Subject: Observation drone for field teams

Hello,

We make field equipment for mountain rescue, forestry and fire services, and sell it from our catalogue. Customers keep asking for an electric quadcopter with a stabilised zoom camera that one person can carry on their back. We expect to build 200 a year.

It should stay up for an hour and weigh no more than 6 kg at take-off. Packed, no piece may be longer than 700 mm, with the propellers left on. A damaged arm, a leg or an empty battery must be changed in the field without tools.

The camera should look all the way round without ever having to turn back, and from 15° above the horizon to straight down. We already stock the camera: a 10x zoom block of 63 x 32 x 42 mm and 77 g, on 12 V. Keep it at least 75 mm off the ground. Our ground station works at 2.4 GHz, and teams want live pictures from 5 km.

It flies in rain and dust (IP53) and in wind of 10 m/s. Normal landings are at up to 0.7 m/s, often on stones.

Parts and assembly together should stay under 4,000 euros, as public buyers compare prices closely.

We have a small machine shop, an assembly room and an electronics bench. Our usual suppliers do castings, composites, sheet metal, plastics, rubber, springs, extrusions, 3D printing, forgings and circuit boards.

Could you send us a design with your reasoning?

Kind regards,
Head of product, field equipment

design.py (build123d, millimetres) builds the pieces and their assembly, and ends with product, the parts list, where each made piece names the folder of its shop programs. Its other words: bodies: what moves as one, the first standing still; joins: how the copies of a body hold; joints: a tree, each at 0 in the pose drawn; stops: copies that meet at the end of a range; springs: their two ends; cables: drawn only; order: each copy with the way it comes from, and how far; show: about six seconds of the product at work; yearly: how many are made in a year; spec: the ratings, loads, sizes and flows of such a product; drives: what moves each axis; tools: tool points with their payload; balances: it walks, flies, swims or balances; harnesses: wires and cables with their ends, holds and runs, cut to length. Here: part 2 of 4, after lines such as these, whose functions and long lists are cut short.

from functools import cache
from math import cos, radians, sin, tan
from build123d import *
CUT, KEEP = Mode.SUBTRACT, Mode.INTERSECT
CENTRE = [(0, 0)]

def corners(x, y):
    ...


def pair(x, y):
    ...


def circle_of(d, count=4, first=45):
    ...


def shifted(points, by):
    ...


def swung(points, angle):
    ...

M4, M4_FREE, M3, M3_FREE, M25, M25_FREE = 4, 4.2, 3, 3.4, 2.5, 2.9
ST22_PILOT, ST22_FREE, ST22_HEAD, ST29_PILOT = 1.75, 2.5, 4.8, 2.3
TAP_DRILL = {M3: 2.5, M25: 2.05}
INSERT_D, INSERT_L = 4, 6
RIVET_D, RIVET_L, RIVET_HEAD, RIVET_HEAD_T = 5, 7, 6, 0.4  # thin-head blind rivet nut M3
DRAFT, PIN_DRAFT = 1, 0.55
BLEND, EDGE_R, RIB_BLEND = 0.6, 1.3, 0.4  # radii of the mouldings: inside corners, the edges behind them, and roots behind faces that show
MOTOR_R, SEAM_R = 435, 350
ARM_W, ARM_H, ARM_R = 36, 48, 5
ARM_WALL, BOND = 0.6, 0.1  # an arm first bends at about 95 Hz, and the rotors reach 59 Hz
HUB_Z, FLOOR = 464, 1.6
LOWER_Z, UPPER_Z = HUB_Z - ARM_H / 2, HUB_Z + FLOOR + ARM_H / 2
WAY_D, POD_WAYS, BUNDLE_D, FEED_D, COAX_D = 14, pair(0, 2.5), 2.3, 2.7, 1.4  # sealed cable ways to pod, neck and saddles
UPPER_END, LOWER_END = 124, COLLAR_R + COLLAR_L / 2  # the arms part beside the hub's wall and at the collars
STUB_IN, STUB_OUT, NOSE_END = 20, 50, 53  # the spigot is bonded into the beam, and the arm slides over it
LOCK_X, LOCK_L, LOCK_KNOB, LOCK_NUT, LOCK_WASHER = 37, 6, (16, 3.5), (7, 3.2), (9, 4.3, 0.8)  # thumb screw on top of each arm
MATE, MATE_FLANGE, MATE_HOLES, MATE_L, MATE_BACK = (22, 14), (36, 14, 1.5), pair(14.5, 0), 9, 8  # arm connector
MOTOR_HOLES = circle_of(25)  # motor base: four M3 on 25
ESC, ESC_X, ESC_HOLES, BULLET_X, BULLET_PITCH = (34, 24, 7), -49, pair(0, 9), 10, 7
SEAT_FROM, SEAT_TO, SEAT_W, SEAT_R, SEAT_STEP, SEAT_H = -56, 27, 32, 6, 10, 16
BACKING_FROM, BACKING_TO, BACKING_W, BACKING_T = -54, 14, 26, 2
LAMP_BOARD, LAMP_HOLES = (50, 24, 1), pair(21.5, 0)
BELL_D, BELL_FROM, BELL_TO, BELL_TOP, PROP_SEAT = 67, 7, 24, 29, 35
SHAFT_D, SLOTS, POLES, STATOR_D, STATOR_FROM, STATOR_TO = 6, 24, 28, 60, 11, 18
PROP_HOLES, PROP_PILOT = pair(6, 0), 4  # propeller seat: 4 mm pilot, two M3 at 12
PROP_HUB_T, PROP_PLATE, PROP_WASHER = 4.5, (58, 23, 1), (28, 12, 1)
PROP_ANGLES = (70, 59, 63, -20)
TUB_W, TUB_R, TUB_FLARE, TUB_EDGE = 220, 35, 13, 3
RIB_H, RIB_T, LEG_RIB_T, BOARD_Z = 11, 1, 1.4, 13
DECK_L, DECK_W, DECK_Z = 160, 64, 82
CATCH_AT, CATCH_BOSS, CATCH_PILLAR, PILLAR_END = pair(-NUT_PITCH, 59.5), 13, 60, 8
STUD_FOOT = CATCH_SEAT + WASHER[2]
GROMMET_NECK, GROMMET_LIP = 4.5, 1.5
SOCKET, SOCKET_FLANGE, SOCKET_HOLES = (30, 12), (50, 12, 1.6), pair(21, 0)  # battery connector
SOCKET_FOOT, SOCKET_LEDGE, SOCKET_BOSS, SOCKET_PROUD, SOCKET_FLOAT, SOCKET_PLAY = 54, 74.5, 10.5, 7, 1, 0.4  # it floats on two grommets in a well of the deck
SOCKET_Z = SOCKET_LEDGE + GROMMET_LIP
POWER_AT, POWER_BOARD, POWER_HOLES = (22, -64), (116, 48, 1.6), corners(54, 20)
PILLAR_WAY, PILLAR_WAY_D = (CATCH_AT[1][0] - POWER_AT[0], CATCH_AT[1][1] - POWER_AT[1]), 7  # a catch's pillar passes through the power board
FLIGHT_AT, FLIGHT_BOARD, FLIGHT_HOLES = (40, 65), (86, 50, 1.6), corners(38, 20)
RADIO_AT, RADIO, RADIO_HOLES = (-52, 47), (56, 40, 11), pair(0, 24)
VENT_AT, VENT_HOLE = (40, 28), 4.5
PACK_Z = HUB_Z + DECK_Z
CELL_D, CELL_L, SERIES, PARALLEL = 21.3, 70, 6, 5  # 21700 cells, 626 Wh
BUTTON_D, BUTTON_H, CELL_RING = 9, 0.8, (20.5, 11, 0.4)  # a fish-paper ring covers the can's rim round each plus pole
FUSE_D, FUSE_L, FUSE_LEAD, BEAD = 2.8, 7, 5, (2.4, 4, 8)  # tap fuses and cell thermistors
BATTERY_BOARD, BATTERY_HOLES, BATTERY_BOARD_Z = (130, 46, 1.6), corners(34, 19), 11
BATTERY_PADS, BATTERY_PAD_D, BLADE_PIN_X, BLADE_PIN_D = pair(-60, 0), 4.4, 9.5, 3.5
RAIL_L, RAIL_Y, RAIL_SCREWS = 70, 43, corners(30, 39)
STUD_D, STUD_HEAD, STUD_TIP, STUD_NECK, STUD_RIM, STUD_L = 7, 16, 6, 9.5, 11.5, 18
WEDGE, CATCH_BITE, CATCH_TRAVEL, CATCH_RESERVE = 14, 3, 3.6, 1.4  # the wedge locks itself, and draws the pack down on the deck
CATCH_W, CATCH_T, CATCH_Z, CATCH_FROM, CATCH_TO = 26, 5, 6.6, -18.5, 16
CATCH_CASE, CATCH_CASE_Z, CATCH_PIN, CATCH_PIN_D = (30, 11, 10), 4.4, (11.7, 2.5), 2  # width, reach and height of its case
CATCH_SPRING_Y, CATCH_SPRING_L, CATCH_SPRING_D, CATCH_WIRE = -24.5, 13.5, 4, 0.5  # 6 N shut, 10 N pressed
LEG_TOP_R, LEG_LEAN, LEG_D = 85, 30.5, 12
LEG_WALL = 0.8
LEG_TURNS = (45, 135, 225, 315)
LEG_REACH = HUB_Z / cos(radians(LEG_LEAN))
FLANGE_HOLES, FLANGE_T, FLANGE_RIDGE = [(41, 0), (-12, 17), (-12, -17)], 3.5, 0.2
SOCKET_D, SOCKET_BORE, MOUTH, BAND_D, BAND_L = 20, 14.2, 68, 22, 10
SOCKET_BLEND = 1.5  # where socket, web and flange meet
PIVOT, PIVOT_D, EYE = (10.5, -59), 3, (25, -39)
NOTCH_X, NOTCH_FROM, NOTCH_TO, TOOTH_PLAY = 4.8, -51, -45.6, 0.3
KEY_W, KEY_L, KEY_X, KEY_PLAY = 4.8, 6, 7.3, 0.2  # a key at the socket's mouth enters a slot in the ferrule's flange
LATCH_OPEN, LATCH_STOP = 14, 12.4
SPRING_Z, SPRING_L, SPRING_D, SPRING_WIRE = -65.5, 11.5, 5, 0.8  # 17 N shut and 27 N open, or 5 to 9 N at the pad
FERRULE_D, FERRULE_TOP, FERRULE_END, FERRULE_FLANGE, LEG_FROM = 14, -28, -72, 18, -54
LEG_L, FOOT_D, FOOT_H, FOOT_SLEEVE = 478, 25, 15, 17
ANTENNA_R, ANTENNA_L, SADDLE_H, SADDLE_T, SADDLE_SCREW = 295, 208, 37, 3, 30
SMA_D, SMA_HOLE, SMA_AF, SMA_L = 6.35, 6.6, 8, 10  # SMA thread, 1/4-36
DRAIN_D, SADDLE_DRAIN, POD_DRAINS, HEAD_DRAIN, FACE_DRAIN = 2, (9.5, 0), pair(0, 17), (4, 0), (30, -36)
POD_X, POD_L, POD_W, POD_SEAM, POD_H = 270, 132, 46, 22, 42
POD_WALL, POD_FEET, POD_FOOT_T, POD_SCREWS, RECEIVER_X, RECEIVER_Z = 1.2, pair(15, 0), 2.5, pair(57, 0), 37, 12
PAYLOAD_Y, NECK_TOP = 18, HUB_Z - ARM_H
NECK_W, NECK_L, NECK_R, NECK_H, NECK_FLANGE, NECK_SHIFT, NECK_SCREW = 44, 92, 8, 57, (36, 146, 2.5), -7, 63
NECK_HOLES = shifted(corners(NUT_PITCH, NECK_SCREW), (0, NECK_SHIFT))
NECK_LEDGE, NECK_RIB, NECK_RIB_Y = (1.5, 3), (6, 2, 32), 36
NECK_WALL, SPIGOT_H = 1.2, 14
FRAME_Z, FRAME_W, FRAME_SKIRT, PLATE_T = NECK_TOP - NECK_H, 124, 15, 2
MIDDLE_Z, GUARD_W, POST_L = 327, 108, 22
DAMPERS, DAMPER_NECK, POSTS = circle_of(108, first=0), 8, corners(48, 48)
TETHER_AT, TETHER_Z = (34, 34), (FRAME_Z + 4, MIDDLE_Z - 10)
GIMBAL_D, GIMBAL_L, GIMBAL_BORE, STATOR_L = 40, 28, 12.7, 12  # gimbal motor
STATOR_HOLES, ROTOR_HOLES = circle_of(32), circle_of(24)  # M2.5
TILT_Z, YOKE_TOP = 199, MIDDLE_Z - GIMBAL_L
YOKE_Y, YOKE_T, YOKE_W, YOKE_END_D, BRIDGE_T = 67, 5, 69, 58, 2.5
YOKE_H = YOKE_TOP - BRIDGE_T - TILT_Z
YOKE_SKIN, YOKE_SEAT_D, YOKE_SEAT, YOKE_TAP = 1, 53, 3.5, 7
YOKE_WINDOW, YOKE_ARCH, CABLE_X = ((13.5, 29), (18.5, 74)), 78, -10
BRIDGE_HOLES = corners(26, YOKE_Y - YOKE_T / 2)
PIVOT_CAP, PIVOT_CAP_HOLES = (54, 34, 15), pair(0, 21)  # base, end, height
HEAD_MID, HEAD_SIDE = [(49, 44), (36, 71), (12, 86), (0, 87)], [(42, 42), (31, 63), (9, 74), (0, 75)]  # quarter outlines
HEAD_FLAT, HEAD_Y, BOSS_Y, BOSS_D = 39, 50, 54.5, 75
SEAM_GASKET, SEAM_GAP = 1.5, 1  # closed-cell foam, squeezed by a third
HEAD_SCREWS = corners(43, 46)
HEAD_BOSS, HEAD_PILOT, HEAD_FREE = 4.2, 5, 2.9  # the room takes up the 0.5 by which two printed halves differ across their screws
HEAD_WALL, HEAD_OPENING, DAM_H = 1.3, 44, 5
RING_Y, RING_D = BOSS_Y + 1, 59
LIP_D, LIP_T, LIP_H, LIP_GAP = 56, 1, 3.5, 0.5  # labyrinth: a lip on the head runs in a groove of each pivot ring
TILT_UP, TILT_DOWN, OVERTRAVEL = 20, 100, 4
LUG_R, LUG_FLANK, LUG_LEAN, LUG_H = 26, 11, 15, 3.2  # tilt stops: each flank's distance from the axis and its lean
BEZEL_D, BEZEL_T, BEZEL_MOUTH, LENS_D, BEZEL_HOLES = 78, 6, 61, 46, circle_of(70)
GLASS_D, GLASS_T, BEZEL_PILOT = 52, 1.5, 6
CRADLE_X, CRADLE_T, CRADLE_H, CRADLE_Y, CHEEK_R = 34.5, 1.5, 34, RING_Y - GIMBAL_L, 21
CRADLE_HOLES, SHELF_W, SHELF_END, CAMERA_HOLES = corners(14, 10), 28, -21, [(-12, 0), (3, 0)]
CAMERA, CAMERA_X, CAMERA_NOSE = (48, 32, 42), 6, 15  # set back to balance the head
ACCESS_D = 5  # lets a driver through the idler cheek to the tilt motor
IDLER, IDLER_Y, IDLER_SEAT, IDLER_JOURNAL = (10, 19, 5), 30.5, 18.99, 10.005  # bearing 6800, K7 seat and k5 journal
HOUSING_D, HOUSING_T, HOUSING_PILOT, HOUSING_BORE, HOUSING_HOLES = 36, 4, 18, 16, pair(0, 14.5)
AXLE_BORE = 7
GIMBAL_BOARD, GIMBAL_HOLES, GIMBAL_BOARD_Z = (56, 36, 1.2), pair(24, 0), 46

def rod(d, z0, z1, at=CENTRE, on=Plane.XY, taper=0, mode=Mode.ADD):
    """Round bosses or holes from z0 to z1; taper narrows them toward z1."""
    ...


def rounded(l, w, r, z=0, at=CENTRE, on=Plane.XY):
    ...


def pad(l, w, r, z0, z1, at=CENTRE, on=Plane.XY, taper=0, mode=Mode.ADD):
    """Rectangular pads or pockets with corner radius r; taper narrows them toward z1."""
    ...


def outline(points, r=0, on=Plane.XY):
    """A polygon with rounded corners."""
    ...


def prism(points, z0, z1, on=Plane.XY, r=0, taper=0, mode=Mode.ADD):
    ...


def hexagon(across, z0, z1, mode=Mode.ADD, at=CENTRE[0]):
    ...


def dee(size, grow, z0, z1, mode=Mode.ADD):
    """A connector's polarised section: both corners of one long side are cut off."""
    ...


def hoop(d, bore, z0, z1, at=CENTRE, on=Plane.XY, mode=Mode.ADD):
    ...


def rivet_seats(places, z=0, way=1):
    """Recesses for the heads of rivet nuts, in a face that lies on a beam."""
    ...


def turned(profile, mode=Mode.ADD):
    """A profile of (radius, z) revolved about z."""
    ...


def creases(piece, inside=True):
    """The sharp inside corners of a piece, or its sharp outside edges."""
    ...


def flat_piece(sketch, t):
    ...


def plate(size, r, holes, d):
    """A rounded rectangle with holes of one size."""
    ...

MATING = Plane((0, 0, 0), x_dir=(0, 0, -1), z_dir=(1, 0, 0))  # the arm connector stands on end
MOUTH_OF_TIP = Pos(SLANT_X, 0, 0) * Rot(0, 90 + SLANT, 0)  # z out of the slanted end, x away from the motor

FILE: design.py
def make_pack_rail():
    """Lies beside the lid's deck; its case guides the catch."""
    (w, reach, h), stud = CATCH_CASE, Plane((*CATCH_AT[0], STUD_FOOT - DECK_Z))
    inner, low = DECK_W / 2 + 1.6, stud.origin.Z + CATCH_CASE_Z
    back, stop = inner - CATCH_AT[0][1], CATCH_FROM - CATCH_TRAVEL
    with BuildPart() as rail:
        pad(RAIL_L, RAIL_Y - inner, 2, low, 0, [(0, (inner + RAIL_Y) / 2)])
        pad(w, reach - back, 0, CATCH_CASE_Z, CATCH_CASE_Z + h, [(0, (reach + back) / 2)], stud)
        prism([(inner, low), (inner + 1, low), (inner, low + 1)], -RAIL_L, RAIL_L, Plane.YZ, mode=CUT)
        for width, start in ((CATCH_W + 0.5, stop), (CATCH_SPRING_D + 0.6, CATCH_SPRING_Y)):
            pad(width, reach - start, 0, CATCH_Z, CATCH_Z + CATCH_T + 0.3, [(0, (reach + start) / 2)], stud, mode=CUT)
        rod(STUD_HEAD + 1.4, 0, STUD_L, on=stud, mode=CUT)
        rod(CATCH_PIN_D, 0, STUD_L, [CATCH_PIN], stud, mode=CUT)
        rod(ST29_PILOT, -10, 0, RAIL_SCREWS[:2], mode=CUT)
    return rail.part


# ---------------------------------------------------------------- legs

LEVEL = Rot(0, LEG_LEAN, 0)  # the hub's underside, seen from a leg


def socket_core(mode=CUT):
    return rod(SOCKET_BORE - 0.1, -MOUTH, FERRULE_TOP, taper=PIN_DRAFT, mode=mode)


@cache
def bracket_moulding():
    """Parted on its plane of symmetry; the socket is reamed, and pin hole and flange are drilled, afterwards."""
    (nose, _), (heel, wing), _ = FLANGE_HOLES
    half = [(nose + 10, 0), (nose + 6, 9), (heel, wing + 9), (heel - 8, wing)]
    with BuildPart() as bracket:
        prism(half + [(heel - 9, 0)] + [(x, -y) for x, y in half[:0:-1]], -2 * FLANGE_T, 0, Plane(LEVEL), r=5)
        prism([(0, -FLANGE_T - FLANGE_RIDGE), (2 * wing, FLANGE_RIDGE - FLANGE_T), (2 * wing, 1), (-2 * wing, 1), (-2 * wing, FLANGE_RIDGE - FLANGE_T)],
              -MOUTH, MOUTH, Plane(LEVEL * Plane.YZ.location), mode=KEEP)
        rod(SOCKET_D, -MOUTH, 10)
        prism([(16, 12), (16, -30), (8, -36), (8, -44), (EYE[0], -42), (EYE[0] + 3, -28), (EYE[0] + 3, 18)], -1.5, 1.5, Plane.XZ)
        prism([(8, 8), (8, -20), (17, -20), (17, 12)], -1.5, 1.5, Plane.XZ)
        split(bisect_by=Plane(LEVEL), keep=Keep.BOTTOM)
        fillet(creases(bracket), SOCKET_BLEND)
        for side in (1, -1):
            pad(8, 28, 3, 0, side * (BAND_D / 2 - 0.1), [(0, NOTCH_TO)], Plane.XZ, DRAFT)  # ribs beside the latch's window
        fillet(creases(bracket), BLEND)
        rod(BAND_D, -MOUTH, BAND_L - MOUTH)
        rod(11, -2, 2, [EYE], Plane.XZ)
        for side in (1, -1):
            rod(7, 0, side * BAND_D / 2, [PIVOT], Plane.XZ, taper=DRAFT)
        pad(BAND_D / 2 - 0.3 - KEY_X, KEY_W, 0.8, -MOUTH, -MOUTH - KEY_L, [((BAND_D / 2 - 0.3 + KEY_X) / 2, 0)], taper=DRAFT)
        rod(SPRING_D - 2 * SPRING_WIRE - 0.4, SOCKET_D / 2, BAND_D / 2 + 2, [(0, SPRING_Z)], Plane.YZ)
        rod(6, -3, 3, [EYE], Plane.XZ, mode=CUT)
        socket_core()
        rod(SOCKET_BORE + 1, 10, FERRULE_TOP, taper=PIN_DRAFT, mode=CUT)
        for side in (1, -1):  # the pin's hole, and the window for the latch's tooth
            rod(PIVOT_D - 0.3, side * BAND_D / 2, 0, [PIVOT], Plane.XZ, DRAFT, CUT)
            pad(10, NOTCH_TO - NOTCH_FROM + 1.6, 1.8, side * SOCKET_D / 2, 0, [(NOTCH_X + 4.6, (NOTCH_FROM + NOTCH_TO) / 2)], Plane.XZ, DRAFT, CUT)
    return bracket.part


def make_leg_bracket():
    with BuildPart() as bracket:
        add(bracket_moulding())
        rod(SOCKET_BORE, -MOUTH, FERRULE_TOP, mode=CUT)
        rod(PIVOT_D, -BAND_D, BAND_D, [PIVOT], Plane.XZ, mode=CUT)
        rod(M3_FREE, -FLANGE_T - 1, 0, FLANGE_HOLES, Plane(LEVEL), mode=CUT)
    return bracket.part


def make_latch():
    """Pressing the pad toward the leg lifts the tooth out of the ferrule's notch, until two lugs meet the bracket's band."""
    inner, outer, seat = BAND_D / 2 + 0.3, BAND_D / 2 + 2, BAND_D / 2 + SPRING_L
    top = NOTCH_TO - TOOTH_PLAY
    cheek = [(5, top), (13, top), (16, -57), (26, -62), (28, -70), (26, -84), (23, -84), (20, -72), (8, -64), (5, -59)]
    with BuildPart() as latch:
        for side in (1, -1):
            prism(cheek, side * inner, side * outer, Plane.XZ, r=1)
            rod(3.5, side * inner, side * outer, [(20, -67)], Plane.XZ, mode=CUT)
            pad(3, 4, 0, LATCH_STOP, seat, [(side * 5.5, SPRING_Z)], Plane.YZ)
        prism([(NOTCH_X, top - 0.7), (NOTCH_X + 1.4, top), (13, top), (13, -50), (NOTCH_X + 2, -50), (NOTCH_X, -48)], -outer, outer, Plane.XZ)
        prism([(seat, -61), (26, -62), (28, -70), (26, -84), (24, -84), (25, -71), (seat, -69)], -outer, outer, Plane.XZ)
        rod(SPRING_D - 2 * SPRING_WIRE - 0.4, seat - 2, seat, [(0, SPRING_Z)], Plane.YZ)
        rod(PIVOT_D + 0.25, -outer, outer, [PIVOT], Plane.XZ, mode=CUT)
    return latch.part


FERRULE_BORE, FERRULE_WAY, FERRULE_HOLLOW = LEG_D + BOND, 7, (10, 14)


def make_ferrule():
    r = FERRULE_D / 2
    with BuildPart() as ferrule:
        turned([(0, FERRULE_TOP), (r - 1.5, FERRULE_TOP), (r, FERRULE_TOP - 3), (r, -MOUTH), (FERRULE_FLANGE / 2, -MOUTH),
                (FERRULE_FLANGE / 2, FERRULE_END), (0, FERRULE_END)])
        rod(FERRULE_WAY, FERRULE_END, FERRULE_TOP, mode=CUT)
        rod(FERRULE_BORE, FERRULE_END, LEG_FROM, mode=CUT)
        rod(FERRULE_HOLLOW[0], FERRULE_TOP - FERRULE_HOLLOW[1], FERRULE_TOP, mode=CUT)
        pad(r, KEY_W + KEY_PLAY, 0, FERRULE_END, -MOUTH, [(KEY_X - KEY_PLAY + r / 2, 0)], mode=CUT)
        pad(r, FERRULE_D, 0, NOTCH_FROM, NOTCH_TO, [(NOTCH_X + r / 2, 0)], mode=CUT)
    return ferrule.part


def tube(d, bore, length):
    with BuildPart() as piece:
        rod(d, 0, length)
        rod(bore, 0, length, mode=CUT)
    return piece.part


def make_latch_spring():
    return tube(SPRING_D, SPRING_D - 2 * SPRING_WIRE, SPRING_L)


def make_leg():
    return tube(LEG_D, LEG_D - 2 * LEG_WALL, LEG_L)


FOOT_FLOOR = LEG_REACH + LEG_FROM - LEG_L


def make_foot():
    with BuildPart() as foot:
        rod(FOOT_SLEEVE, -FOOT_H, 2 * FOOT_H)
        rod(3 * FOOT_D, 1, FOOT_H, on=Plane(LEVEL), mode=KEEP)
        rod(FOOT_D, 2, 0, on=Plane(LEVEL), taper=35)
        rod(FOOT_D, 2, 7, on=Plane(LEVEL), taper=40)
        rod(LEG_D, FOOT_FLOOR, 2 * FOOT_H, mode=CUT)
    return foot.part


# ---------------------------------------------------------------- antenna saddles and pod

def saddle_cone(inset=0):
    with BuildPart() as cone:
        loft([rounded(48 - 2 * inset, 38 - 2 * inset, 9 - inset), rounded(30 - 2 * inset, 28 - 2 * inset, 9 - inset, SADDLE_H - inset)], ruled=True)
        fillet(cone.edges().group_by(Axis.Z)[-1], 3 - inset)
    return cone.part


def make_saddle():
    """z points away from the beam. A hexagon pocket keeps the socket from turning."""
    floor = SADDLE_H - FLOOR
    with BuildPart() as saddle:
        pad(74, 43, 8, 0, SADDLE_T, taper=5)
        pad(56, 2.6, 1, 0, -6, pair(0, ARM_W / 2 + 1.5), taper=2)
        add(saddle_cone())
        add(saddle_cone(FLOOR), mode=CUT)
        rod(M3_FREE, 0, SADDLE_T, pair(SADDLE_SCREW, 0), mode=CUT)
        rivet_seats(pair(SADDLE_SCREW, 0))
        rod(SMA_AF + 6, floor - 2.5, floor)
        hexagon(SMA_AF + 0.2, floor - 2.5, floor, CUT)
        rod(SMA_HOLE, 0, SADDLE_H, mode=CUT)
        rod(DRAIN_D, 0, SADDLE_H, [SADDLE_DRAIN], mode=CUT)
    return saddle.part


def pod_plan(z, inset=0):
    return rounded(POD_L - 2 * inset, POD_W - 2 * inset, 12 - inset, z)


def make_pod_base():
    with BuildPart() as base:
        for inset, mode in ((0, Mode.ADD), (POD_WALL, CUT)):
            loft([pod_plan(inset, 4 + inset / 2), pod_plan(5 + inset / 2, inset), pod_plan(POD_SEAM, inset)], ruled=True, mode=mode)
        for z, h, inset in ((POD_SEAM - 1.2, 1.2, POD_WALL), (POD_SEAM, 2.5, POD_WALL + 0.3)):  # a lip inside the cover keeps the rain out
            extrude(pod_plan(z, inset) - pod_plan(z, 2 * POD_WALL), h)
        pad(24, 2, 0, POD_WALL, RECEIVER_Z, corners(RECEIVER_X, 9))
        rod(5, POD_WALL, POD_SEAM, POD_SCREWS)
        rod(ST22_PILOT, POD_SEAM - 8, POD_SEAM, POD_SCREWS, mode=CUT)
        rod(WAY_D + 3.5, 0, POD_WALL, mode=CUT)
        rod(DRAIN_D, 0, POD_WALL, POD_DRAINS, mode=CUT)
        rod(9, 0, POD_FOOT_T, POD_FEET)
        rod(M3_FREE, 0, POD_FOOT_T, POD_FEET, mode=CUT)
        rivet_seats(POD_FEET)
    return base.part


def pod_dome(inset=0):
    with BuildPart() as dome:
        extrude(pod_plan(POD_SEAM, inset), POD_H)
        with BuildSketch(Plane.XZ):
            with BuildLine():
                arch = ThreePointArc((-POD_L / 2 - 1, POD_SEAM + 7 - inset), (0, POD_H - inset), (POD_L / 2 + 1, POD_SEAM + 7 - inset))
                Polyline(arch @ 1, (POD_L / 2 + 1, 0), (-POD_L / 2 - 1, 0), arch @ 0)
            make_face()
        extrude(amount=POD_W, both=True, mode=KEEP)
        fillet(dome.faces().sort_by(Axis.Z)[-1].edges(), 4 - inset)
    return dome.part


def make_pod_cover():
    with BuildPart() as cover:
        rod(ST22_HEAD + 2 * POD_WALL, POD_SEAM, POD_H, POD_SCREWS)
        add(pod_dome(POD_WALL / 2), mode=KEEP)
        add(pod_dome() - pod_dome(POD_WALL))
        rod(ST22_HEAD, POD_SEAM + 3, POD_H, POD_SCREWS, mode=CUT)
        rod(ST22_FREE, POD_SEAM, POD_H, POD_SCREWS, mode=CUT)
    return cover.part


# ---------------------------------------------------------------- payload mount

def neck_tube(inset, z0, z1, mode=Mode.ADD):
    return pad(NECK_W - 2 * inset, NECK_L - 2 * inset, NECK_R - inset, z0, z1, mode=mode)


def make_neck():
    """z from its mouth."""
    w, l, t = NECK_FLANGE
    with BuildPart() as neck:
        pad(w, l, 4, NECK_H - t, NECK_H, [(0, NECK_SHIFT)])
        for x in (w / 2 - 3, 1 - w / 2):  # gussets
            prism([(NECK_SHIFT - NECK_SCREW, NECK_H - t), (NECK_SHIFT + NECK_SCREW, NECK_H - t), (NECK_L / 2 - 2, NECK_H - 20), (2 - NECK_L / 2, NECK_H - 20)],
                  x, x + 2, Plane.YZ)
        neck_tube(0, 0, NECK_H)
        neck_tube(-NECK_LEDGE[0], 0, NECK_LEDGE[1])
        pad(2 * NECK_RIB[0], NECK_RIB[1], 0, 0, NECK_RIB[2], [(NECK_W / 2, y) for y in (NECK_RIB_Y, -NECK_RIB_Y)])
        neck_tube(NECK_WALL, 0, NECK_H - t, CUT)
        pad(22, 60, 8, 0, NECK_H, mode=CUT)
        rod(M3_FREE, 0, NECK_H, NECK_HOLES, mode=CUT)
        rivet_seats(NECK_HOLES, NECK_H, -1)
        rod(M3 + 0.2, -NECK_W, NECK_W, [(0, SPIGOT_H / 2)], Plane.YZ, mode=CUT)
    return neck.part


SPIGOT_X = NECK_W / 2 - NECK_WALL - 0.2


def make_isolator_frame():
    """z from its top face; the spigot plugs into the neck."""
    w, gap = FRAME_W / 2, NECK_WALL + 0.2
    with BuildPart() as frame:
        pad(FRAME_W, FRAME_W, 3, -FRAME_SKIRT, 0)
        pad(FRAME_W - 3, FRAME_W - 3, 1.5, -FRAME_SKIRT, -PLATE_T, mode=CUT)
        for plane in (Plane.XZ, Plane.YZ):
            prism([(8 - w, -FRAME_SKIRT), (w - 8, -FRAME_SKIRT), (12, -PLATE_T), (-12, -PLATE_T)], -w, w, plane, mode=CUT)
        neck_tube(gap, 0, SPIGOT_H)
        chamfer(frame.edges().group_by(Axis.Z)[-1], 0.6)
        neck_tube(gap + 1.6, -PLATE_T, SPIGOT_H, CUT)
        rod(2 * INSERT_D, -SPIGOT_X, SPIGOT_X, [(0, SPIGOT_H / 2)], Plane.YZ)
        rod(M3 + 0.2, -NECK_W, NECK_W, [(0, SPIGOT_H / 2)], Plane.YZ, mode=CUT)
        rod(INSERT_D, -SPIGOT_X, INSERT_L + 1 - SPIGOT_X, [(0, SPIGOT_H / 2)], Plane.YZ, mode=CUT)
        for sx, sy in corners(1, 1):
            prism([(sx * x, sy * y) for x, y in ((27, 11), (56, 11), (56, 50), (27, 21))], -PLATE_T, 0, r=2, mode=CUT)
            prism([(sx * x, sy * y) for x, y in ((27, 33), (50, 56), (27, 56))], -PLATE_T, 0, r=2, mode=CUT)
        rod(DAMPER_NECK, -PLATE_T, 0, DAMPERS, mode=CUT)
        rod(2, -PLATE_T, 0, [TETHER_AT], mode=CUT)
    return frame.part


def middle_outline():
    with BuildSketch() as sketch:
        RectangleRounded(FRAME_W, FRAME_W, 8)
        with PolarLocations(0, 4):
            for side in (1, -1):
                add(outline([(x, side * y) for x, y in ((22, 4), (44, 4), (48, 12), (56, 12), (56, 41), (47, 41), (22, 16))], 2.5), mode=CUT)
        Circle(GIMBAL_BORE / 2 + 0.15, mode=CUT)
        with Locations(*DAMPERS):
            Circle(DAMPER_NECK / 2, mode=CUT)
    return sketch.sketch


MIDDLE_HOLES = [(M3_FREE, POSTS), (M25_FREE, STATOR_HOLES), (2, [TETHER_AT])]


def make_motor_plate():
    with BuildPart() as piece:
        extrude(middle_outline(), PLATE_T)
        for d, places in MIDDLE_HOLES:
            rod(d, 0, PLATE_T, places, mode=CUT)
    return piece.part


def guard_outline():
    with BuildSketch() as sketch:
        RectangleRounded(GUARD_W, GUARD_W, 3)
        with PolarLocations(0, 4):
            add(outline([(28, -21), (48, -41), (48, 41), (28, 21)], 2.5), mode=CUT)
        Circle(GIMBAL_D / 2 + 3, mode=CUT)
    return sketch.sketch


def make_guard_plate():
    with BuildPart() as piece:
        extrude(guard_outline(), PLATE_T)
        rod(M3_FREE, 0, PLATE_T, POSTS, mode=CUT)
    return piece.part


# ---------------------------------------------------------------- yoke

def make_yoke_bridge():
    with BuildPart() as bridge:
        pad(YOKE_W, 2 * YOKE_Y, 1, 0, BRIDGE_T)
        for sx, sy in corners(1, 1):
            prism([(sx * x, sy * y) for x, y in ((4, 21), (14, 21), (28, 57), (4, 57))], 0, BRIDGE_T, r=3, mode=CUT)
        for side in (1, -1):
            prism([(side * x, y) for x, y in ((20, 19), (20, -19), (35, -58), (45, -58), (45, 58), (35, 58))], 0, BRIDGE_T, mode=CUT)
        rod(GIMBAL_BORE, 0, BRIDGE_T, mode=CUT)
        rod(M25_FREE, 0, BRIDGE_T, ROTOR_HOLES + BRIDGE_HOLES, mode=CUT)
    return bridge.part


def yoke_outline():
    r, lean = YOKE_END_D / 2, (YOKE_W - YOKE_END_D) / 2 / YOKE_H
    touch = (r * cos(lean), -r * sin(lean))
    with BuildSketch() as sketch:
        with BuildLine():
            Polyline(touch, (YOKE_W / 2, YOKE_H), (-YOKE_W / 2, YOKE_H), (-touch[0], touch[1]))
            ThreePointArc((-touch[0], touch[1]), (0, -r), touch)
        make_face()
    return sketch.sketch


def yoke_openings():
    """The window, the slot that takes the cable into the pivot ring, the way along the axis, and a hole for the tie."""
    (foot, low), (shoulder, high) = YOKE_WINDOW
    with BuildSketch() as sketch:
        with BuildLine():
            sides = Polyline((-shoulder, high), (-foot, low), (foot, low), (shoulder, high))
            ThreePointArc(sides @ 1, (0, YOKE_ARCH), sides @ 0)
        make_face()
        fillet(sketch.vertices(), 3)
        add(rounded(6, 22, 2.5, at=[(CABLE_X, 25)]))
        Circle(5)
        with Locations((CABLE_X + 7.5, 15)):
            Circle(2.3)
    return sketch.sketch


def yoke_pockets():
    with BuildSketch() as sketch:
        for side in (1, -1):
            add(outline([(side * x, y) for x, y in ((15, 26), (28, 14), (32, 86), (21, 86))], 2.5))
        add(rounded(38, 16, 2.5, at=[(0, 87.5)]))
    return sketch.sketch


def make_yoke_arm():
    """y up, z outward from its inner face."""
    with BuildPart() as arm:
        extrude(yoke_outline(), YOKE_T)
        extrude(yoke_openings(), YOKE_T, mode=CUT)
        extrude(yoke_pockets(), YOKE_T - YOKE_SKIN, mode=CUT)
        rod(YOKE_SEAT_D, 0, YOKE_SEAT, mode=CUT)
        rod(M25_FREE, 0, YOKE_T, ROTOR_HOLES + PIVOT_CAP_HOLES, mode=CUT)
        for d, depth in ((M25, YOKE_TAP), (TAP_DRILL[M25], YOKE_TAP + 2)):
            rod(d, -YOKE_H, depth - YOKE_H, [(x, YOKE_T / 2) for x, _ in BRIDGE_HOLES[:2]], Plane.XZ, mode=CUT)
    return arm.part


RING_T = YOKE_Y - YOKE_T - RING_Y


def make_pivot_ring():
    """Spaces the yoke from rotor or axle, and covers the head's opening and lip; its lug stops the tilt."""
    flank = [((LUG_FLANK - depth * sin(radians(LUG_LEAN))) / cos(radians(LUG_LEAN)), -depth) for depth in (GIMBAL_D / 2 + 0.5, LUG_R - 0.5)]
    with BuildPart() as ring:
        rod(RING_D, -RING_T, 0)
        rod(YOKE_SEAT_D - 0.4, 0, YOKE_SEAT)
        chamfer(ring.edges().group_by(Axis.Z)[-1], 0.4)
        rod(YOKE_SEAT_D - 3, 1.2 - RING_T, YOKE_SEAT, mode=CUT)
        hoop(LIP_D + 2 * LIP_GAP, LIP_D - 2 * (LIP_T + LIP_GAP), -RING_T, BOSS_Y + LIP_H + 2 * LIP_GAP - RING_Y - RING_T, mode=CUT)
        rod(6.5, -RING_T, YOKE_SEAT, ROTOR_HOLES + PIVOT_CAP_HOLES)
        prism(flank + [(-x, y) for x, y in flank[::-1]], -RING_T - LUG_H, -RING_T)
        rod(M25_FREE, -RING_T, YOKE_SEAT, ROTOR_HOLES, mode=CUT)
        rod(ST22_PILOT, 2 - RING_T, YOKE_SEAT, PIVOT_CAP_HOLES, mode=CUT)
        rod(10, -RING_T, 0, mode=CUT)
        pad(6, 10, 0, 0, YOKE_SEAT, [(CABLE_X, 25)], mode=CUT)
    return ring.part

def make_pivot_cap():
    base, end, h = PIVOT_CAP
    with BuildPart() as cap:
        pad(ST22_HEAD + 2.4, 12, 3, 0, h, pair(0, PIVOT_CAP_HOLES[0][1] + 2.4))
        turned([(0, 0), (base / 2 - 0.5, 0), (base / 2 - 0.5, 2), (end / 2 - 0.5, h - 0.5), (0, h - 0.5)], KEEP)
        turned([(base / 2 - 1.4, 0), (base / 2, 0), (base / 2, 2), (end / 2, h), (0, h), (0, h - 1.2), (end / 2 - 0.6, h - 1.2), (base / 2 - 1.4, 1.8)])
        rod(ST22_HEAD, 2, h, PIVOT_CAP_HOLES, mode=CUT)
        rod(ST22_FREE, 0, h, PIVOT_CAP_HOLES, mode=CUT)
    return cap.part


AXLE_L = RING_Y - IDLER_Y


def make_idler_axle():
    """z outward from the bearing's inner face; the cable runs through it."""
    r, width = IDLER_JOURNAL / 2, IDLER[2]
    with BuildPart() as axle:
        turned([(0, -1), (r - 0.5, -1), (r, -0.5), (r, width), (r + 1, width), (r + 1, AXLE_L - HOUSING_T), (HOUSING_D / 2, AXLE_L - HOUSING_T),
                (HOUSING_D / 2, AXLE_L), (0, AXLE_L)])
        rod(AXLE_BORE, -1, AXLE_L, mode=CUT)
        rod(M25, width, AXLE_L, ROTOR_HOLES, mode=CUT)
    return axle.part


HOUSING_SEAT = IDLER_Y - CRADLE_Y
HOUSING_TOP = HOUSING_SEAT + IDLER[2] + 0.5


def make_bearing_housing():
    """z outward from the cradle's cheek."""
    r, top = IDLER_SEAT / 2, HOUSING_TOP
    with BuildPart() as housing:
        turned([(0, -CRADLE_T), (HOUSING_PILOT / 2, -CRADLE_T), (HOUSING_PILOT / 2, 0), (HOUSING_D / 2, 0), (HOUSING_D / 2, HOUSING_T), (r + 2, HOUSING_T),
                (r + 2, top), (r + 0.5, top), (r, top - 0.5), (r, HOUSING_SEAT), (0, HOUSING_SEAT)])
        rod(HOUSING_BORE, -CRADLE_T, top, mode=CUT)
        rod(M25_FREE, 0, top, HOUSING_HOLES, mode=CUT)
    return housing.part


# ---------------------------------------------------------------- camera head

def head_profile(quarter, y, inset):
    a, b, c, d = [(x * (1 - inset / quarter[0][0]), z * (1 - inset / quarter[-1][1])) for x, z in quarter]
    with BuildSketch(Plane.XZ.offset(y)) as profile:
        with BuildLine():
            for sx, sz in corners(1, 1):
                ThreePointArc(*[(sx * x, sz * z) for x, z in (a, b, c)])
                Line((sx * c[0], sz * c[1]), (0, sz * d[1]))
            for sx in (1, -1):
                Line((sx * a[0], -a[1]), (sx * a[0], a[1]))
        make_face()
    return profile.sketch


def side_draft(y):
    lean = HEAD_Y * tan(radians(DRAFT * 0.75))
    return prism([(0, y), (-HEAD_Y, y - lean), (-HEAD_Y, lean - y), (0, -y), (HEAD_Y, lean - y), (HEAD_Y, y - lean)], -100, 100, mode=KEEP)


@cache
def head_skin(inset=0):
    flat, side = HEAD_FLAT - 0.4 * inset, HEAD_Y + 0.5 - 0.4 * inset
    with BuildPart() as skin:
        loft([head_profile(quarter, y, inset) for quarter, y in ((HEAD_SIDE, -side), (HEAD_MID, -flat), (HEAD_MID, flat), (HEAD_SIDE, side))], ruled=True)
        side_draft(HEAD_Y - inset)
        for way in (1, -1):
            rod(BOSS_D + 2 - 2 * inset, way * (HEAD_Y - 3), way * (BOSS_Y + 1), on=Plane.XZ, taper=20)
        side_draft(BOSS_Y - inset)
    return skin.part


def head_opening(mode=CUT):
    """The hole at each pivot, widened where the pivot ring's lug runs."""
    ends = (180 + LUG_LEAN - TILT_DOWN - OVERTRAVEL, TILT_UP + OVERTRAVEL - LUG_LEAN)
    with BuildSketch(Plane.XZ) as sketch:
        Circle(LUG_R + 0.5)
        with Locations(*[Rot(0, 0, angle) * Pos(LUG_FLANK, 0) for angle in ends]):
            Rectangle(RING_D, RING_D, align=(Align.MIN, Align.CENTER), mode=CUT)
        Circle(HEAD_OPENING / 2)
    return extrude(sketch.sketch, BOSS_Y + 5, both=True, mode=mode)


def head_half(way):
    """The bare shell before (-1) or behind (1) the seam."""
    with BuildPart() as half:
        add(head_skin() - head_skin(HEAD_WALL))
        for side in (1, -1):
            hoop(LIP_D, LIP_D - 2 * LIP_T, side * (BOSS_Y - 1), side * (BOSS_Y + 1), on=Plane.XZ)
        split(bisect_by=Plane.YZ.offset(way * SEAM_GAP / 2), keep=Keep.TOP if way > 0 else Keep.BOTTOM)
        for side in (1, -1):  # the halves of each lip meet across the gasket
            hoop(LIP_D, LIP_D - 2 * LIP_T, side * BOSS_Y, side * (BOSS_Y + LIP_H), on=Plane.XZ)
        split(bisect_by=Plane.YZ, keep=Keep.TOP if way > 0 else Keep.BOTTOM)
        head_opening()
    return half.part


FACE_X = -HEAD_MID[0][0]


def make_front_shell():
    with BuildPart() as shell:
        rod(HEAD_BOSS, 1.5, FACE_X, HEAD_SCREWS, Plane.YZ, -PIN_DRAFT)
        rod(4.8, FACE_X, FACE_X + BEZEL_PILOT + HEAD_WALL, BEZEL_HOLES, Plane.YZ, DRAFT)
        rod(LENS_D + 0.5, FACE_X, FACE_X + HEAD_WALL + DAM_H, on=Plane.YZ)  # a dam keeps water off the glass while the camera looks down
        add(head_skin(HEAD_WALL / 2), mode=KEEP)
        add(head_half(-1))
        rod(ST22_PILOT + 0.1, 1.5, -8, HEAD_SCREWS, Plane.YZ, PIN_DRAFT, CUT)
        rod(ST22_PILOT, FACE_X, FACE_X + BEZEL_PILOT, BEZEL_HOLES, Plane.YZ, mode=CUT)
        rod(LENS_D - 2, FACE_X, FACE_X + HEAD_WALL + DAM_H, on=Plane.YZ, mode=CUT)
        rod(DRAIN_D, FACE_X, FACE_X + DAM_H, [FACE_DRAIN], Plane.YZ, mode=CUT)
    return shell.part


REAR_BOSSES = CRADLE_HOLES + shifted(GIMBAL_HOLES, (0, GIMBAL_BOARD_Z))


def make_rear_shell():
    with BuildPart() as shell:
        rod(ST22_HEAD + 2 * HEAD_WALL, SEAM_GAP / 2 + 0.1, -FACE_X, HEAD_SCREWS, Plane.YZ, -DRAFT)
        rod(5.2, -FACE_X, CRADLE_X, REAR_BOSSES, Plane.YZ, DRAFT)
        add(head_skin(HEAD_WALL / 2), mode=KEEP)
        add(head_half(1))
        rod(ST22_HEAD, 3, -FACE_X, HEAD_SCREWS, Plane.YZ, -DRAFT, CUT)
        rod(HEAD_PILOT, 0, 1.5, HEAD_SCREWS, Plane.YZ, mode=CUT)  # pilots for the front shell's bosses
        rod(HEAD_FREE, 0, 3, HEAD_SCREWS, Plane.YZ, mode=CUT)
        rod(ST22_PILOT + 0.1, CRADLE_X, CRADLE_X + 9, REAR_BOSSES, Plane.YZ, PIN_DRAFT, CUT)
        rod(VENT_HOLE, CRADLE_X, -FACE_X, on=Plane.YZ, mode=CUT)
        rod(DRAIN_D, -HEAD_MID[-1][1], 0, [HEAD_DRAIN], mode=CUT)  # lets out what condenses in the head
    return shell.part


def make_head_gasket():
    with BuildSketch() as sketch:
        edge = [(BOSS_Y, BOSS_D / 2 - 1.7), (HEAD_Y, BOSS_D / 2), (HEAD_Y, HEAD_SIDE[-1][1]), (HEAD_FLAT, HEAD_MID[-1][1])]
        half = [(y, -z) for y, z in edge[::-1]] + edge
        add(outline(half + [(-y, z) for y, z in half[::-1]]))
        offset(amount=-3, kind=Kind.INTERSECTION, mode=CUT)
        with Locations((0, LUG_R + 1)):
            Rectangle(3 * HEAD_Y, BOSS_D, align=(Align.CENTER, Align.MIN), mode=KEEP)
    return flat_piece(sketch.sketch, SEAM_GASKET)


GLASS_SEAT = GLASS_T + SEAM_GAP
BEZEL_SINK = 1.5


def make_bezel():
    """Of nylon, so that the head balances on its axis."""
    r = BEZEL_D / 2
    with BuildPart() as bezel:
        turned([(GLASS_D / 2 + 0.5, 0), (r, 0), (r, BEZEL_T - 1), (r - 1, BEZEL_T), (BEZEL_MOUTH / 2, BEZEL_T), (LENS_D / 2, GLASS_SEAT + 0.8),
                (LENS_D / 2, GLASS_SEAT), (GLASS_D / 2 + 0.5, GLASS_SEAT)])
        rod(ST22_FREE, 0, BEZEL_T, BEZEL_HOLES, mode=CUT)
        rod(ST22_HEAD - 0.3, BEZEL_T - BEZEL_SINK, BEZEL_T, BEZEL_HOLES, mode=CUT)
    return bezel.part


def make_window_seal():
    return tube(GLASS_D, LENS_D - 1, SEAM_GASKET)


SHELF_Z = -CAMERA[2] / 2


def cheek_outline(root):
    """A cheek of the cradle, from x = root forward round the tilt axis."""
    with BuildSketch() as sketch:
        Circle(CHEEK_R)
        Rectangle(root, CRADLE_H, align=(Align.MIN, Align.CENTER))
        Circle(HOUSING_PILOT / 2 + 0.1, mode=CUT)
        with Locations(*STATOR_HOLES, *HOUSING_HOLES):
            Circle(M25_FREE / 2, mode=CUT)
    return sketch.sketch


def shelf_outline(root):
    """The camera's shelf; the slots let it slide for balance."""
    with BuildSketch() as sketch:
        with Locations(((root + SHELF_END) / 2, 0)):
            Rectangle(root - SHELF_END, SHELF_W)
        fillet(sketch.vertices().group_by(Axis.X)[0], 4)
        with Locations(*CAMERA_HOLES):
            SlotOverall(7, M25_FREE, mode=CUT)
    return sketch.sketch


def make_cradle():
    t, root = CRADLE_T, CRADLE_X - 2 * CRADLE_T
    with BuildPart() as cradle:
        pad(2 * (CRADLE_Y - 2 * t), CRADLE_H, 0, CRADLE_X - t, CRADLE_X, on=Plane.YZ)
        pad(SHELF_W, -SHELF_Z - t, 0, CRADLE_X - t, CRADLE_X, [(0, (SHELF_Z + t) / 2)], Plane.YZ)
        for side in (1, -1):
            extrude(Plane.XZ.offset(side * (CRADLE_Y - t / 2)) * cheek_outline(root), t / 2, both=True)
            revolve(rounded(t, CRADLE_H, 0, -side * (CRADLE_Y - 2 * t), [(CRADLE_X - t / 2, 0)], Plane.XZ), Axis((root, side * (CRADLE_Y - 2 * t), 0), (0, 0, side)), 90)
        extrude(Plane.XY.offset(SHELF_Z) * shelf_outline(root), -t)
        revolve(rounded(t, SHELF_W, 0, SHELF_Z + t, [(CRADLE_X - t / 2, 0)]), Axis((root, 0, SHELF_Z + t), (0, 1, 0)), 90)
        rod(ST22_FREE, 0, CRADLE_X, CRADLE_HOLES, Plane.YZ, mode=CUT)
        rod(ACCESS_D, 0, CRADLE_Y, STATOR_HOLES, Plane.XZ, mode=CUT)
    return cradle.part


# ---------------------------------------------------------------- boards

def board(size, holes, d):
    return flat_piece(plate(size, 3, holes, d), size[2])


def make_power_board():
    with BuildPart() as piece:
        add(board(POWER_BOARD, POWER_HOLES, 3.2))
        rod(PILLAR_WAY_D, 0, POWER_BOARD[2], [PILLAR_WAY], mode=CUT)
    return piece.part


def make_flight_board():
    return board(FLIGHT_BOARD, FLIGHT_HOLES, GROMMET_NECK)


def make_battery_board():
    with BuildPart() as piece:
        add(board(BATTERY_BOARD, BATTERY_HOLES, ST22_FREE))
        rod(BATTERY_PAD_D, 0, BATTERY_BOARD[2], BATTERY_PADS, mode=CUT)
        rod(BLADE_PIN_D, 0, BATTERY_BOARD[2], pair(BLADE_PIN_X, 0), mode=CUT)
    return piece.part


def make_gimbal_board():
    return board(GIMBAL_BOARD, GIMBAL_HOLES, ST22_FREE)


def make_lamp_board():
    return board(LAMP_BOARD, LAMP_HOLES, ST22_FREE)


# ---------------------------------------------------------------- bought parts

def gh_socket(pins, mouth):
    """The pocket for a JST GH plug; the mouth's x runs along the row and its z points out."""
    pad(1.25 * pins + 1.7, 4.6, 0, -3.2, 1, on=mouth, mode=CUT)


RADIO_SOCKET, RADIO_PINS = Plane((0, RADIO[1] / 2 - 6, RADIO[2])), 7
RADIO_PORTS = [(RADIO[0] / 2 - 5, y) for y in (-2, -12)]  # U.FL
RECEIVER_SOCKET = Plane((-14, 0, 3), (0, 1, 0), (-1, 0, 0))
STATOR_SOCKET = Plane((0, GIMBAL_D / 2, STATOR_L / 2), (1, 0, 0), (0, 1, 0))
CAMERA_SOCKET = Plane((CAMERA_X - 12, 0, CAMERA[2] / 2), (0, 1, 0))


@cache
def button_screw(d, length):
    """ISO 7380."""
    head, high, key = {M3: (5.7, 1.65, 2), M25: (4.7, 1.4, 1.5)}[d]
    with BuildPart() as screw:
        turned([(0, -length), (0.38 * d, -length), (d / 2, 0.12 * d - length), (d / 2, 0), (head / 2, 0), (head / 2, 0.15 * high),
                (0.42 * head, 0.55 * high), (0.23 * head, high), (0, high)])
        hexagon(key, 0.4, high, CUT)
    return screw.part


@cache
def tapping_screw(d, length):
    """Pan head with a cross recess."""
    with BuildPart() as screw:
        turned([(0, -length), (0.1 * d, -length), (d / 2, 0.8 * d - length), (d / 2, 0), (0.95 * d, 0), (0.95 * d, 0.48 * d), (0.63 * d, 0.83 * d), (0, 0.83 * d)])
        for l, w in ((d, d / 4), (d / 4, d)):
            pad(l, w, 0, 0.4 * d, d, mode=CUT)
    return screw.part


def lock_nut(d):
    """ISO 10511."""
    across, body, high = {M3: (5.5, 2.4, 4), M25: (5, 2, 2.75)}[d]
    with BuildPart() as nut:
        hexagon(across, 0, body)
        rod(across - 0.4, body, high)
        rod(d, 0, high, mode=CUT)
    return nut.part


def make_insert():
    with BuildPart() as insert:
        rod(INSERT_D, -INSERT_L, 0)
        rod(M3, -INSERT_L, 0, mode=CUT)
    return insert.part


def make_rivet_nut():
    """z from the outside of the wall."""
    with BuildPart() as nut:  # the bulge that setting raises behind the wall is left out
        rod(RIVET_D, -RIVET_L, 0)
        rod(RIVET_HEAD, 0, RIVET_HEAD_T)
        rod(M3, -RIVET_L, RIVET_HEAD_T, mode=CUT)
    return nut.part


def spring_pin(d, length):
    """ISO 8752."""
    with BuildPart() as pin:
        rod(d, 0, length)
        chamfer(pin.edges().filter_by(GeomType.CIRCLE), d / 10)
        rod(0.6 * d, 0, length, mode=CUT)
        pad(0.3, d, 0, 0, length, [(0, d / 2)], mode=CUT)
    return pin.part


def pillar(length):
    with BuildPart() as spacer:
        hexagon(5, 0, length)
        rod(M3, 0, length, mode=CUT)
    return spacer.part


def make_catch_pillar():
    with BuildPart() as spacer:
        hexagon(5, 0, CATCH_PILLAR)
        rod(M3, -PILLAR_END, CATCH_PILLAR + PILLAR_END)
    return spacer.part


def make_arm_screw():
    """DIN 653."""
    d, h = LOCK_KNOB
    with BuildPart() as screw:
        rod(M4, -LOCK_L, 0)
        rod(d, 0, h)
        rod(1, 0, h, circle_of(d + 0.4, 24), mode=CUT)
    return screw.part


def make_arm_nut():
    with BuildPart() as nut:
        hexagon(LOCK_NUT[0], 0, LOCK_NUT[1])
        rod(M4, 0, LOCK_NUT[1], mode=CUT)
    return nut.part


def make_arm_socket():
    """z outward from the spigot's nose."""
    t = MATE_FLANGE[2]
    with BuildPart() as socket:
        extrude(plate(MATE_FLANGE, 2, MATE_HOLES, ST22_FREE), t)
        pad(*MATE, 1, -MATE_BACK, 0)
        dee(MATE, -1.2, t, MATE_L - t - 0.3)
        chamfer(socket.edges().group_by(Axis.Z)[-1], 0.7)
    return socket.part


def make_arm_plug():
    """z outward from the bulkhead."""
    t = MATE_FLANGE[2]
    with BuildPart() as plug:
        extrude(plate(MATE_FLANGE, 2, MATE_HOLES, ST22_FREE), -t)
        pad(*MATE, 1, t + 0.3 - MATE_L, MATE_BACK)
        dee(MATE, -1, -MATE_L, -t, CUT)
    return plug.part


def disc(d, t):
    with BuildPart() as piece:
        rod(d, 0, t)
    return piece.part


MOTOR_BEARING, MOTOR_BEARING_Z = (SHAFT_D, 13, 5), (0, 17)


def make_motor_base():
    with BuildPart() as base:
        rod(46, 0, 5)
        chamfer(base.edges().group_by(Axis.Z)[0], 1)
        rod(17, 0, MOTOR_BEARING_Z[1] + MOTOR_BEARING[2])
        rod(10, 0, BELL_TO, mode=CUT)
        for z in MOTOR_BEARING_Z:
            rod(MOTOR_BEARING[1], z, z + MOTOR_BEARING[2], mode=CUT)
        rod(M3, 0, 5, MOTOR_HOLES, mode=CUT)
    return base.part


def make_motor_stator():
    """Lamination stack with its 24 coils."""
    with BuildPart() as stator:
        rod(42, STATOR_FROM, STATOR_TO)
        rod(17, STATOR_FROM, STATOR_TO, mode=CUT)
        rod(8, STATOR_FROM, STATOR_TO, circle_of(29, 6), mode=CUT)
        with Locations((0, 0, (STATOR_FROM + STATOR_TO) / 2 - 0.5)):
            with PolarLocations(STATOR_D / 2 - 5, SLOTS):
                Box(9.6, 4.8, 13)
    return stator.part


def make_motor_bell():
    r = BELL_D / 2
    with BuildPart() as bell:
        turned([(0, -1.5), (4.5, -1.5), (4.5, -0.1), (SHAFT_D / 2, -0.1), (SHAFT_D / 2, 22.1), (4.5, 22.1), (4.5, 24), (11, 24), (11, BELL_TOP - 2),
                (r - 8, BELL_TOP - 2), (r - 1.2, BELL_TO - 1), (r - 1.2, BELL_FROM), (r, BELL_FROM), (r, BELL_TO), (r - 7, BELL_TOP), (11, BELL_TOP),
                (11, PROP_SEAT), (PROP_PILOT / 2, PROP_SEAT), (PROP_PILOT / 2, PROP_SEAT + 6), (0, PROP_SEAT + 6)])
        with Locations((0, 0, (STATOR_FROM + STATOR_TO) / 2)):
            with PolarLocations(r - 2, POLES):
                Box(2, 5, 9)
        for k in range(6):  # cooling windows
            prism(swung([(14, -4), (29, -12), (29, 12), (14, 4)], 60 * k), BELL_TO, BELL_TOP, r=3, mode=CUT)
        rod(M3, PROP_SEAT - 8, PROP_SEAT, PROP_HOLES, mode=CUT)
    return bell.part


def make_speed_controller():
    with BuildPart() as esc:
        pad(*ESC[:2], 2, 0, ESC[2])
        pad(18, 1.5, 0, ESC[2] - 1.5, ESC[2], [(-5, y) for y in range(-9, 10, 3)], mode=CUT)
        rod(M3, 0, 5, ESC_HOLES, mode=CUT)
        rod(3.5, 1, ESC[2], [(BULLET_X, k * BULLET_PITCH) for k in (-1, 0, 1)], mode=CUT)  # sockets for 3.5 mm bullets
    return esc.part


def make_radio():
    with BuildPart() as radio:
        pad(*RADIO[:2], 3, 0, RADIO[2])
        pad(10, RADIO[1] + 16, 3, 0, 2)
        rod(3.2, 0, 2, RADIO_HOLES, mode=CUT)
        rod(2, RADIO[2], RADIO[2] + 1, RADIO_PORTS)
        gh_socket(RADIO_PINS, RADIO_SOCKET)
    return radio.part


def make_receiver():
    with BuildPart() as receiver:
        pad(28, 28, 2, 0, 6)
        pad(25, 25, 3, 6, 10)
        gh_socket(6, RECEIVER_SOCKET)
    return receiver.part


def make_sma_socket():
    """z outward from the inside of the saddle's floor."""
    with BuildPart() as socket:
        hexagon(SMA_AF, -2, 0)
        rod(4, -8, 0)
        rod(SMA_D, 0, SMA_L)
    return socket.part


def make_sma_nut():
    with BuildPart() as nut:
        hexagon(SMA_AF, 0, 1.6)
        rod(SMA_D, 0, 1.6, mode=CUT)
    return nut.part


def make_antenna_sleeve():
    """z from the saddle; it seats on the socket's face, clear of the saddle."""
    with BuildPart() as sleeve:
        rod(14.5, 0.5, 14)
        rod(1, 0, 10, circle_of(14.9, 16), mode=CUT)
        hoop(15, 13.3, 10, 11.2, mode=CUT)
        rod(11, 0, 2, mode=CUT)
        rod(SMA_D, 0, SMA_L - FLOOR, mode=CUT)
    return sleeve.part


def make_antenna():
    with BuildPart() as whip:
        turned([(0, 14), (7.5, 14), (7, 80), (4, ANTENNA_L), (0, ANTENNA_L)])
        fillet(whip.edges().group_by(Axis.Z)[-1], 3)
        hoop(16, 14, 28, 28.6, mode=CUT)
    return whip.part


def make_battery_socket():
    """z from the underside of its flange."""
    with BuildPart() as socket:
        dee(SOCKET, 0, 0, DECK_Z + SOCKET_PROUD - SOCKET_Z)
        chamfer(socket.edges().group_by(Axis.Z)[-1], 0.9)
        pad(*SOCKET, 2, SOCKET_FOOT - SOCKET_Z, 0)
        extrude(plate(SOCKET_FLANGE, 2, SOCKET_HOLES, GROMMET_NECK), SOCKET_FLANGE[2])
    return socket.part


def make_battery_plug():
    with BuildPart() as plug:
        pad(SOCKET[0] + 4, SOCKET[1] + 4, 3, 0.3, BATTERY_BOARD_Z)
        dee(SOCKET, SOCKET_PLAY, 0, SOCKET_PROUD + SOCKET_PLAY, CUT)
    return plug.part


def make_cell():
    with BuildPart() as cell:
        rod(CELL_D, -CELL_L / 2, CELL_L / 2 - BUTTON_H)
        chamfer(cell.edges().filter_by(GeomType.CIRCLE), 0.5)
        rod(BUTTON_D, 0, CELL_L / 2)
    return cell.part


def make_tap_fuse():
    """Lies along x on a link plate's tab, with one lead cranked down onto it."""
    axis = [(0, FUSE_D / 2)]
    with BuildPart() as fuse:
        rod(FUSE_D, -FUSE_L / 2, FUSE_L / 2, axis, Plane.YZ)
        rod(0.6, -FUSE_L / 2 - 1, FUSE_L / 2 + FUSE_LEAD, axis, Plane.YZ)
        pad(0.8, 0.8, 0, 0, FUSE_D / 2 + 0.4, [(-FUSE_L / 2 - 1, 0)])
        pad(FUSE_LEAD, 0.8, 0, 0, 0.5, [(-(FUSE_L + FUSE_LEAD) / 2 - 1, 0)])
    return fuse.part


def make_thermistor():
    """The bead in its bed of thermal epoxy; x from the cell's axis."""
    with BuildPart() as bead:
        pad(2 * BEAD[0], BEAD[1], 1, -BEAD[2] / 2, BEAD[2] / 2, [(-CELL_D / 2, 0)])
        rod(CELL_D, -BEAD[1], BEAD[1], on=Plane.XZ, mode=CUT)
    return bead.part


def make_grommet():
    t = FLIGHT_BOARD[2]
    with BuildPart() as grommet:
        rod(GROMMET_NECK, 0, t + 2 * GROMMET_LIP)
        for z in (0, t + GROMMET_LIP):
            rod(6, z, z + GROMMET_LIP)
        rod(M3, 0, t + 2 * GROMMET_LIP, mode=CUT)
    return grommet.part


def wall_grommet(hole, bore, ways=CENTRE):
    """z from the outside of the beam's wall."""
    with BuildPart() as grommet:
        rod(hole, -ARM_WALL - 1, 1)
        for z in (-ARM_WALL - 1, 0):
            rod(hole + 2.5, z, z + 1)
        rod(bore, -ARM_WALL - 1, 1, ways, mode=CUT)
    return grommet.part


def make_cable_bush():
    """z from the underside of its flange; two of them line the whole axle."""
    with BuildPart() as bush:
        rod(AXLE_BORE, -AXLE_L / 2, 0)
        rod(AXLE_BORE + 2, 0, 1)
        rod(AXLE_BORE - 1, -AXLE_L / 2, 1, mode=CUT)
        fillet(bush.edges().group_by(Axis.Z)[-1], 0.7)
    return bush.part


def make_damper():
    """Buttons into both plates; z from its middle."""
    h, neck = (FRAME_Z - MIDDLE_Z) / 2 - PLATE_T, DAMPER_NECK / 2
    half = [(10, h - 7), (7, h - 2), (7, h), (neck, h), (neck, h + PLATE_T), (neck + 1.5, h + PLATE_T), (neck, h + PLATE_T + 2), (2, h + PLATE_T + 2), (2, h - 2), (8.5, h - 7.5)]
    with BuildPart() as damper:
        turned(half + [(r, -z) for r, z in half[::-1]])
    return damper.part


def make_gimbal_stator():
    """With encoder and driver; z from its mounting face toward the rotor."""
    with BuildPart() as stator:
        rod(GIMBAL_D, 0, STATOR_L)
        rod(17, 0, GIMBAL_L - 2)
        rod(33, STATOR_L + 2, GIMBAL_L - 7)
        rod(GIMBAL_BORE, 0, GIMBAL_L, mode=CUT)
        rod(M25, 0, 6, STATOR_HOLES, mode=CUT)
        gh_socket(4, STATOR_SOCKET)
    return stator.part


def make_gimbal_rotor():
    with BuildPart() as rotor:
        rod(GIMBAL_D, STATOR_L + 0.3, GIMBAL_L)
        rod(34, 0, GIMBAL_L - 6.5, mode=CUT)
        rod(17.05, 0, GIMBAL_L - 1.95, mode=CUT)
        rod(GIMBAL_BORE, 0, GIMBAL_L, mode=CUT)
        rod(M25, GIMBAL_L - 6, GIMBAL_L, ROTOR_HOLES, mode=CUT)
    return rotor.part


SLIP_FLANGE, SLIP_L = 1.5, 16


def make_slip_ring_rotor(play=0):
    with BuildPart() as rotor:
        rod(6 + play, -SLIP_L - 2, -2 + play)
        rod(9 + play, 2 - SLIP_L - play, -2 + play)
    return rotor.part


def make_slip_ring():
    with BuildPart() as capsule:
        rod(38, 0, SLIP_FLANGE)
        rod(12.5, -SLIP_L, SLIP_FLANGE + 2)
        add(make_slip_ring_rotor(0.05), mode=CUT)
        rod(M25_FREE, 0, SLIP_FLANGE, STATOR_HOLES, mode=CUT)
    return capsule.part


def make_camera():
    l, w, h = CAMERA
    nose = CAMERA_X - l / 2 - CAMERA_NOSE
    with BuildPart() as camera:
        pad(w, h, 2, CAMERA_X - l / 2, CAMERA_X + l / 2, on=Plane.YZ)
        rod(31, nose, 0, on=Plane.YZ)
        rod(26, nose, nose + 2, on=Plane.YZ, taper=45, mode=CUT)
        rod(M25, -h / 2, 6 - h / 2, CAMERA_HOLES, mode=CUT)
        gh_socket(6, CAMERA_SOCKET)
    return camera.part


def make_locking_screw():
    with BuildPart() as screw:
        rod(M3, -NECK_W - 1, 0)
        rod(6, 0, 3)
        rod(12, 3, 5.5)
        rod(1, 3, 5.5, circle_of(12.4, 18), mode=CUT)
    return screw.part


# ---------------------------------------------------------------- places

UP, DOWN = Location(), Rot(180, 0, 0)
ALONG_X, UPRIGHT = Rot(0, 90, 0), Rot(90, 0, 0)
HUB, PACK = Pos(0, 0, HUB_Z), Pos(0, 0, PACK_Z)
UPPER, LOWER = Pos(0, 0, UPPER_Z), Pos(0, 0, LOWER_Z) * Rot(0, 0, 90)
FLIPS = (DOWN, UP, DOWN, UP)  # arms 1 to 4 point to +x, +y, -x and -y
ROOTS = [Rot(0, 0, 90 * k) * Pos(x, 0, z) for k, (x, z) in enumerate(((UPPER_END, UPPER_Z), (LOWER_END, LOWER_Z)) * 2)]
NOSES = [root * flip * MATING.location * Pos(0, 0, NOSE_END) for root, flip in zip(ROOTS, FLIPS)]  # turned with the motor, so no arm of the other hand seats
BULKHEADS = [nose * Pos(0, 0, MATE_L) for nose in NOSES]
TIPS = [Rot(0, 0, 90 * k) * Pos(MOTOR_R, 0, z) * flip for k, (z, flip) in enumerate(zip((UPPER_Z, LOWER_Z) * 2, FLIPS))]
MOUTHS = [tip * MOUTH_OF_TIP for tip in TIPS]
MOTORS = [tip * Pos(0, 0, ARM_H / 2 + SEAT_H) for tip in TIPS]
BELLS = [Pos(motor.position) * Rot(0, 0, angle) * flip for motor, angle, flip in zip(MOTORS, PROP_ANGLES, FLIPS)]
PROPS = [bell * Pos(0, 0, PROP_SEAT + PROP_HUB_T / 2) * flip for bell, flip in zip(BELLS, FLIPS)]
INSIDE = ARM_H / 2 - ARM_WALL
CONTROLLERS = [tip * Pos(ESC_X, 0, INSIDE - BACKING_T) * DOWN for tip in TIPS]
LEGS = [HUB * Rot(0, 0, turn) * Pos(LEG_TOP_R, 0, 0) * Rot(0, -LEG_LEAN, 0) for turn in LEG_TURNS]
SADDLES = [LOWER * Pos(x, 0, -ARM_H / 2) * DOWN for x in (ANTENNA_R, -ANTENNA_R)]
POD = UPPER * Pos(POD_X, 0, ARM_H / 2)
MARKS = [HUB * Pos(TUB_W / 2, 0, 0) * Rot(0, 90 + TUB_FLARE, 0) * Pos(-28, -34, 0), ROOTS[0] * Pos(20, -ARM_W / 2, 0) * UPRIGHT]  # on the hub's flared wall and on the pod arm
RECEIVERS = [POD * Rot(0, 0, turn) * Pos(RECEIVER_X, 0, RECEIVER_Z) for turn in (0, 180)]
CATCHES = [HUB * Rot(0, 0, turn) * Pos(*CATCH_AT[0], STUD_FOOT) for turn in (0, 180)]
PAYLOAD, HEAD = Pos(0, PAYLOAD_Y, 0), Pos(0, PAYLOAD_Y, TILT_Z)
IDLER_SIDE, MOTOR_SIDE = SIDES = [HEAD * Rot(0, 0, turn) * UPRIGHT for turn in (0, 180)]
GIMBAL_MOTORS = [PAYLOAD * Pos(0, 0, MIDDLE_Z) * DOWN, MOTOR_SIDE * Pos(0, 0, CRADLE_Y)]
CAPSULE = PAYLOAD * Pos(0, 0, MIDDLE_Z + PLATE_T)
FORWARD = HEAD * Rot(0, 0, -90) * UPRIGHT
POWER, FLIGHT = HUB * Pos(*POWER_AT, BOARD_Z), HUB * Pos(*FLIGHT_AT, BOARD_Z + GROMMET_LIP)
RADIO_PLACE, SOCKET_PLACE = HUB * Pos(*RADIO_AT, BOARD_Z), HUB * Pos(0, 0, SOCKET_Z)
BATTERY, GIMBAL = PACK * Pos(0, 0, BATTERY_BOARD_Z), FORWARD * Pos(0, GIMBAL_BOARD_Z, -CRADLE_X)


def at(frames, z=0, points=CENTRE, turn=UP):
    """The places of points at height z in one frame or in several."""
    return [frame * Pos(x, y, z) * turn for frame in (frames if isinstance(frames, list) else [frames]) for x, y in points]


TOP, BELOW, RIGHT, LEFT, FAR, NEAR = [0, 0, 1], [0, 0, -1], [1, 0, 0], [-1, 0, 0], [0, 1, 0], [0, -1, 0]


def spot(frame, x=0, y=0, z=0):
    """A point of a frame, in the product."""
    return [round(v, 3) for v in (frame * Pos(x, y, z)).position]


def way(frame, direction=TOP):
    """A direction of a frame, in the product."""
    return [round(v, 6) for v in (frame * Pos(*direction)).position - frame.position]
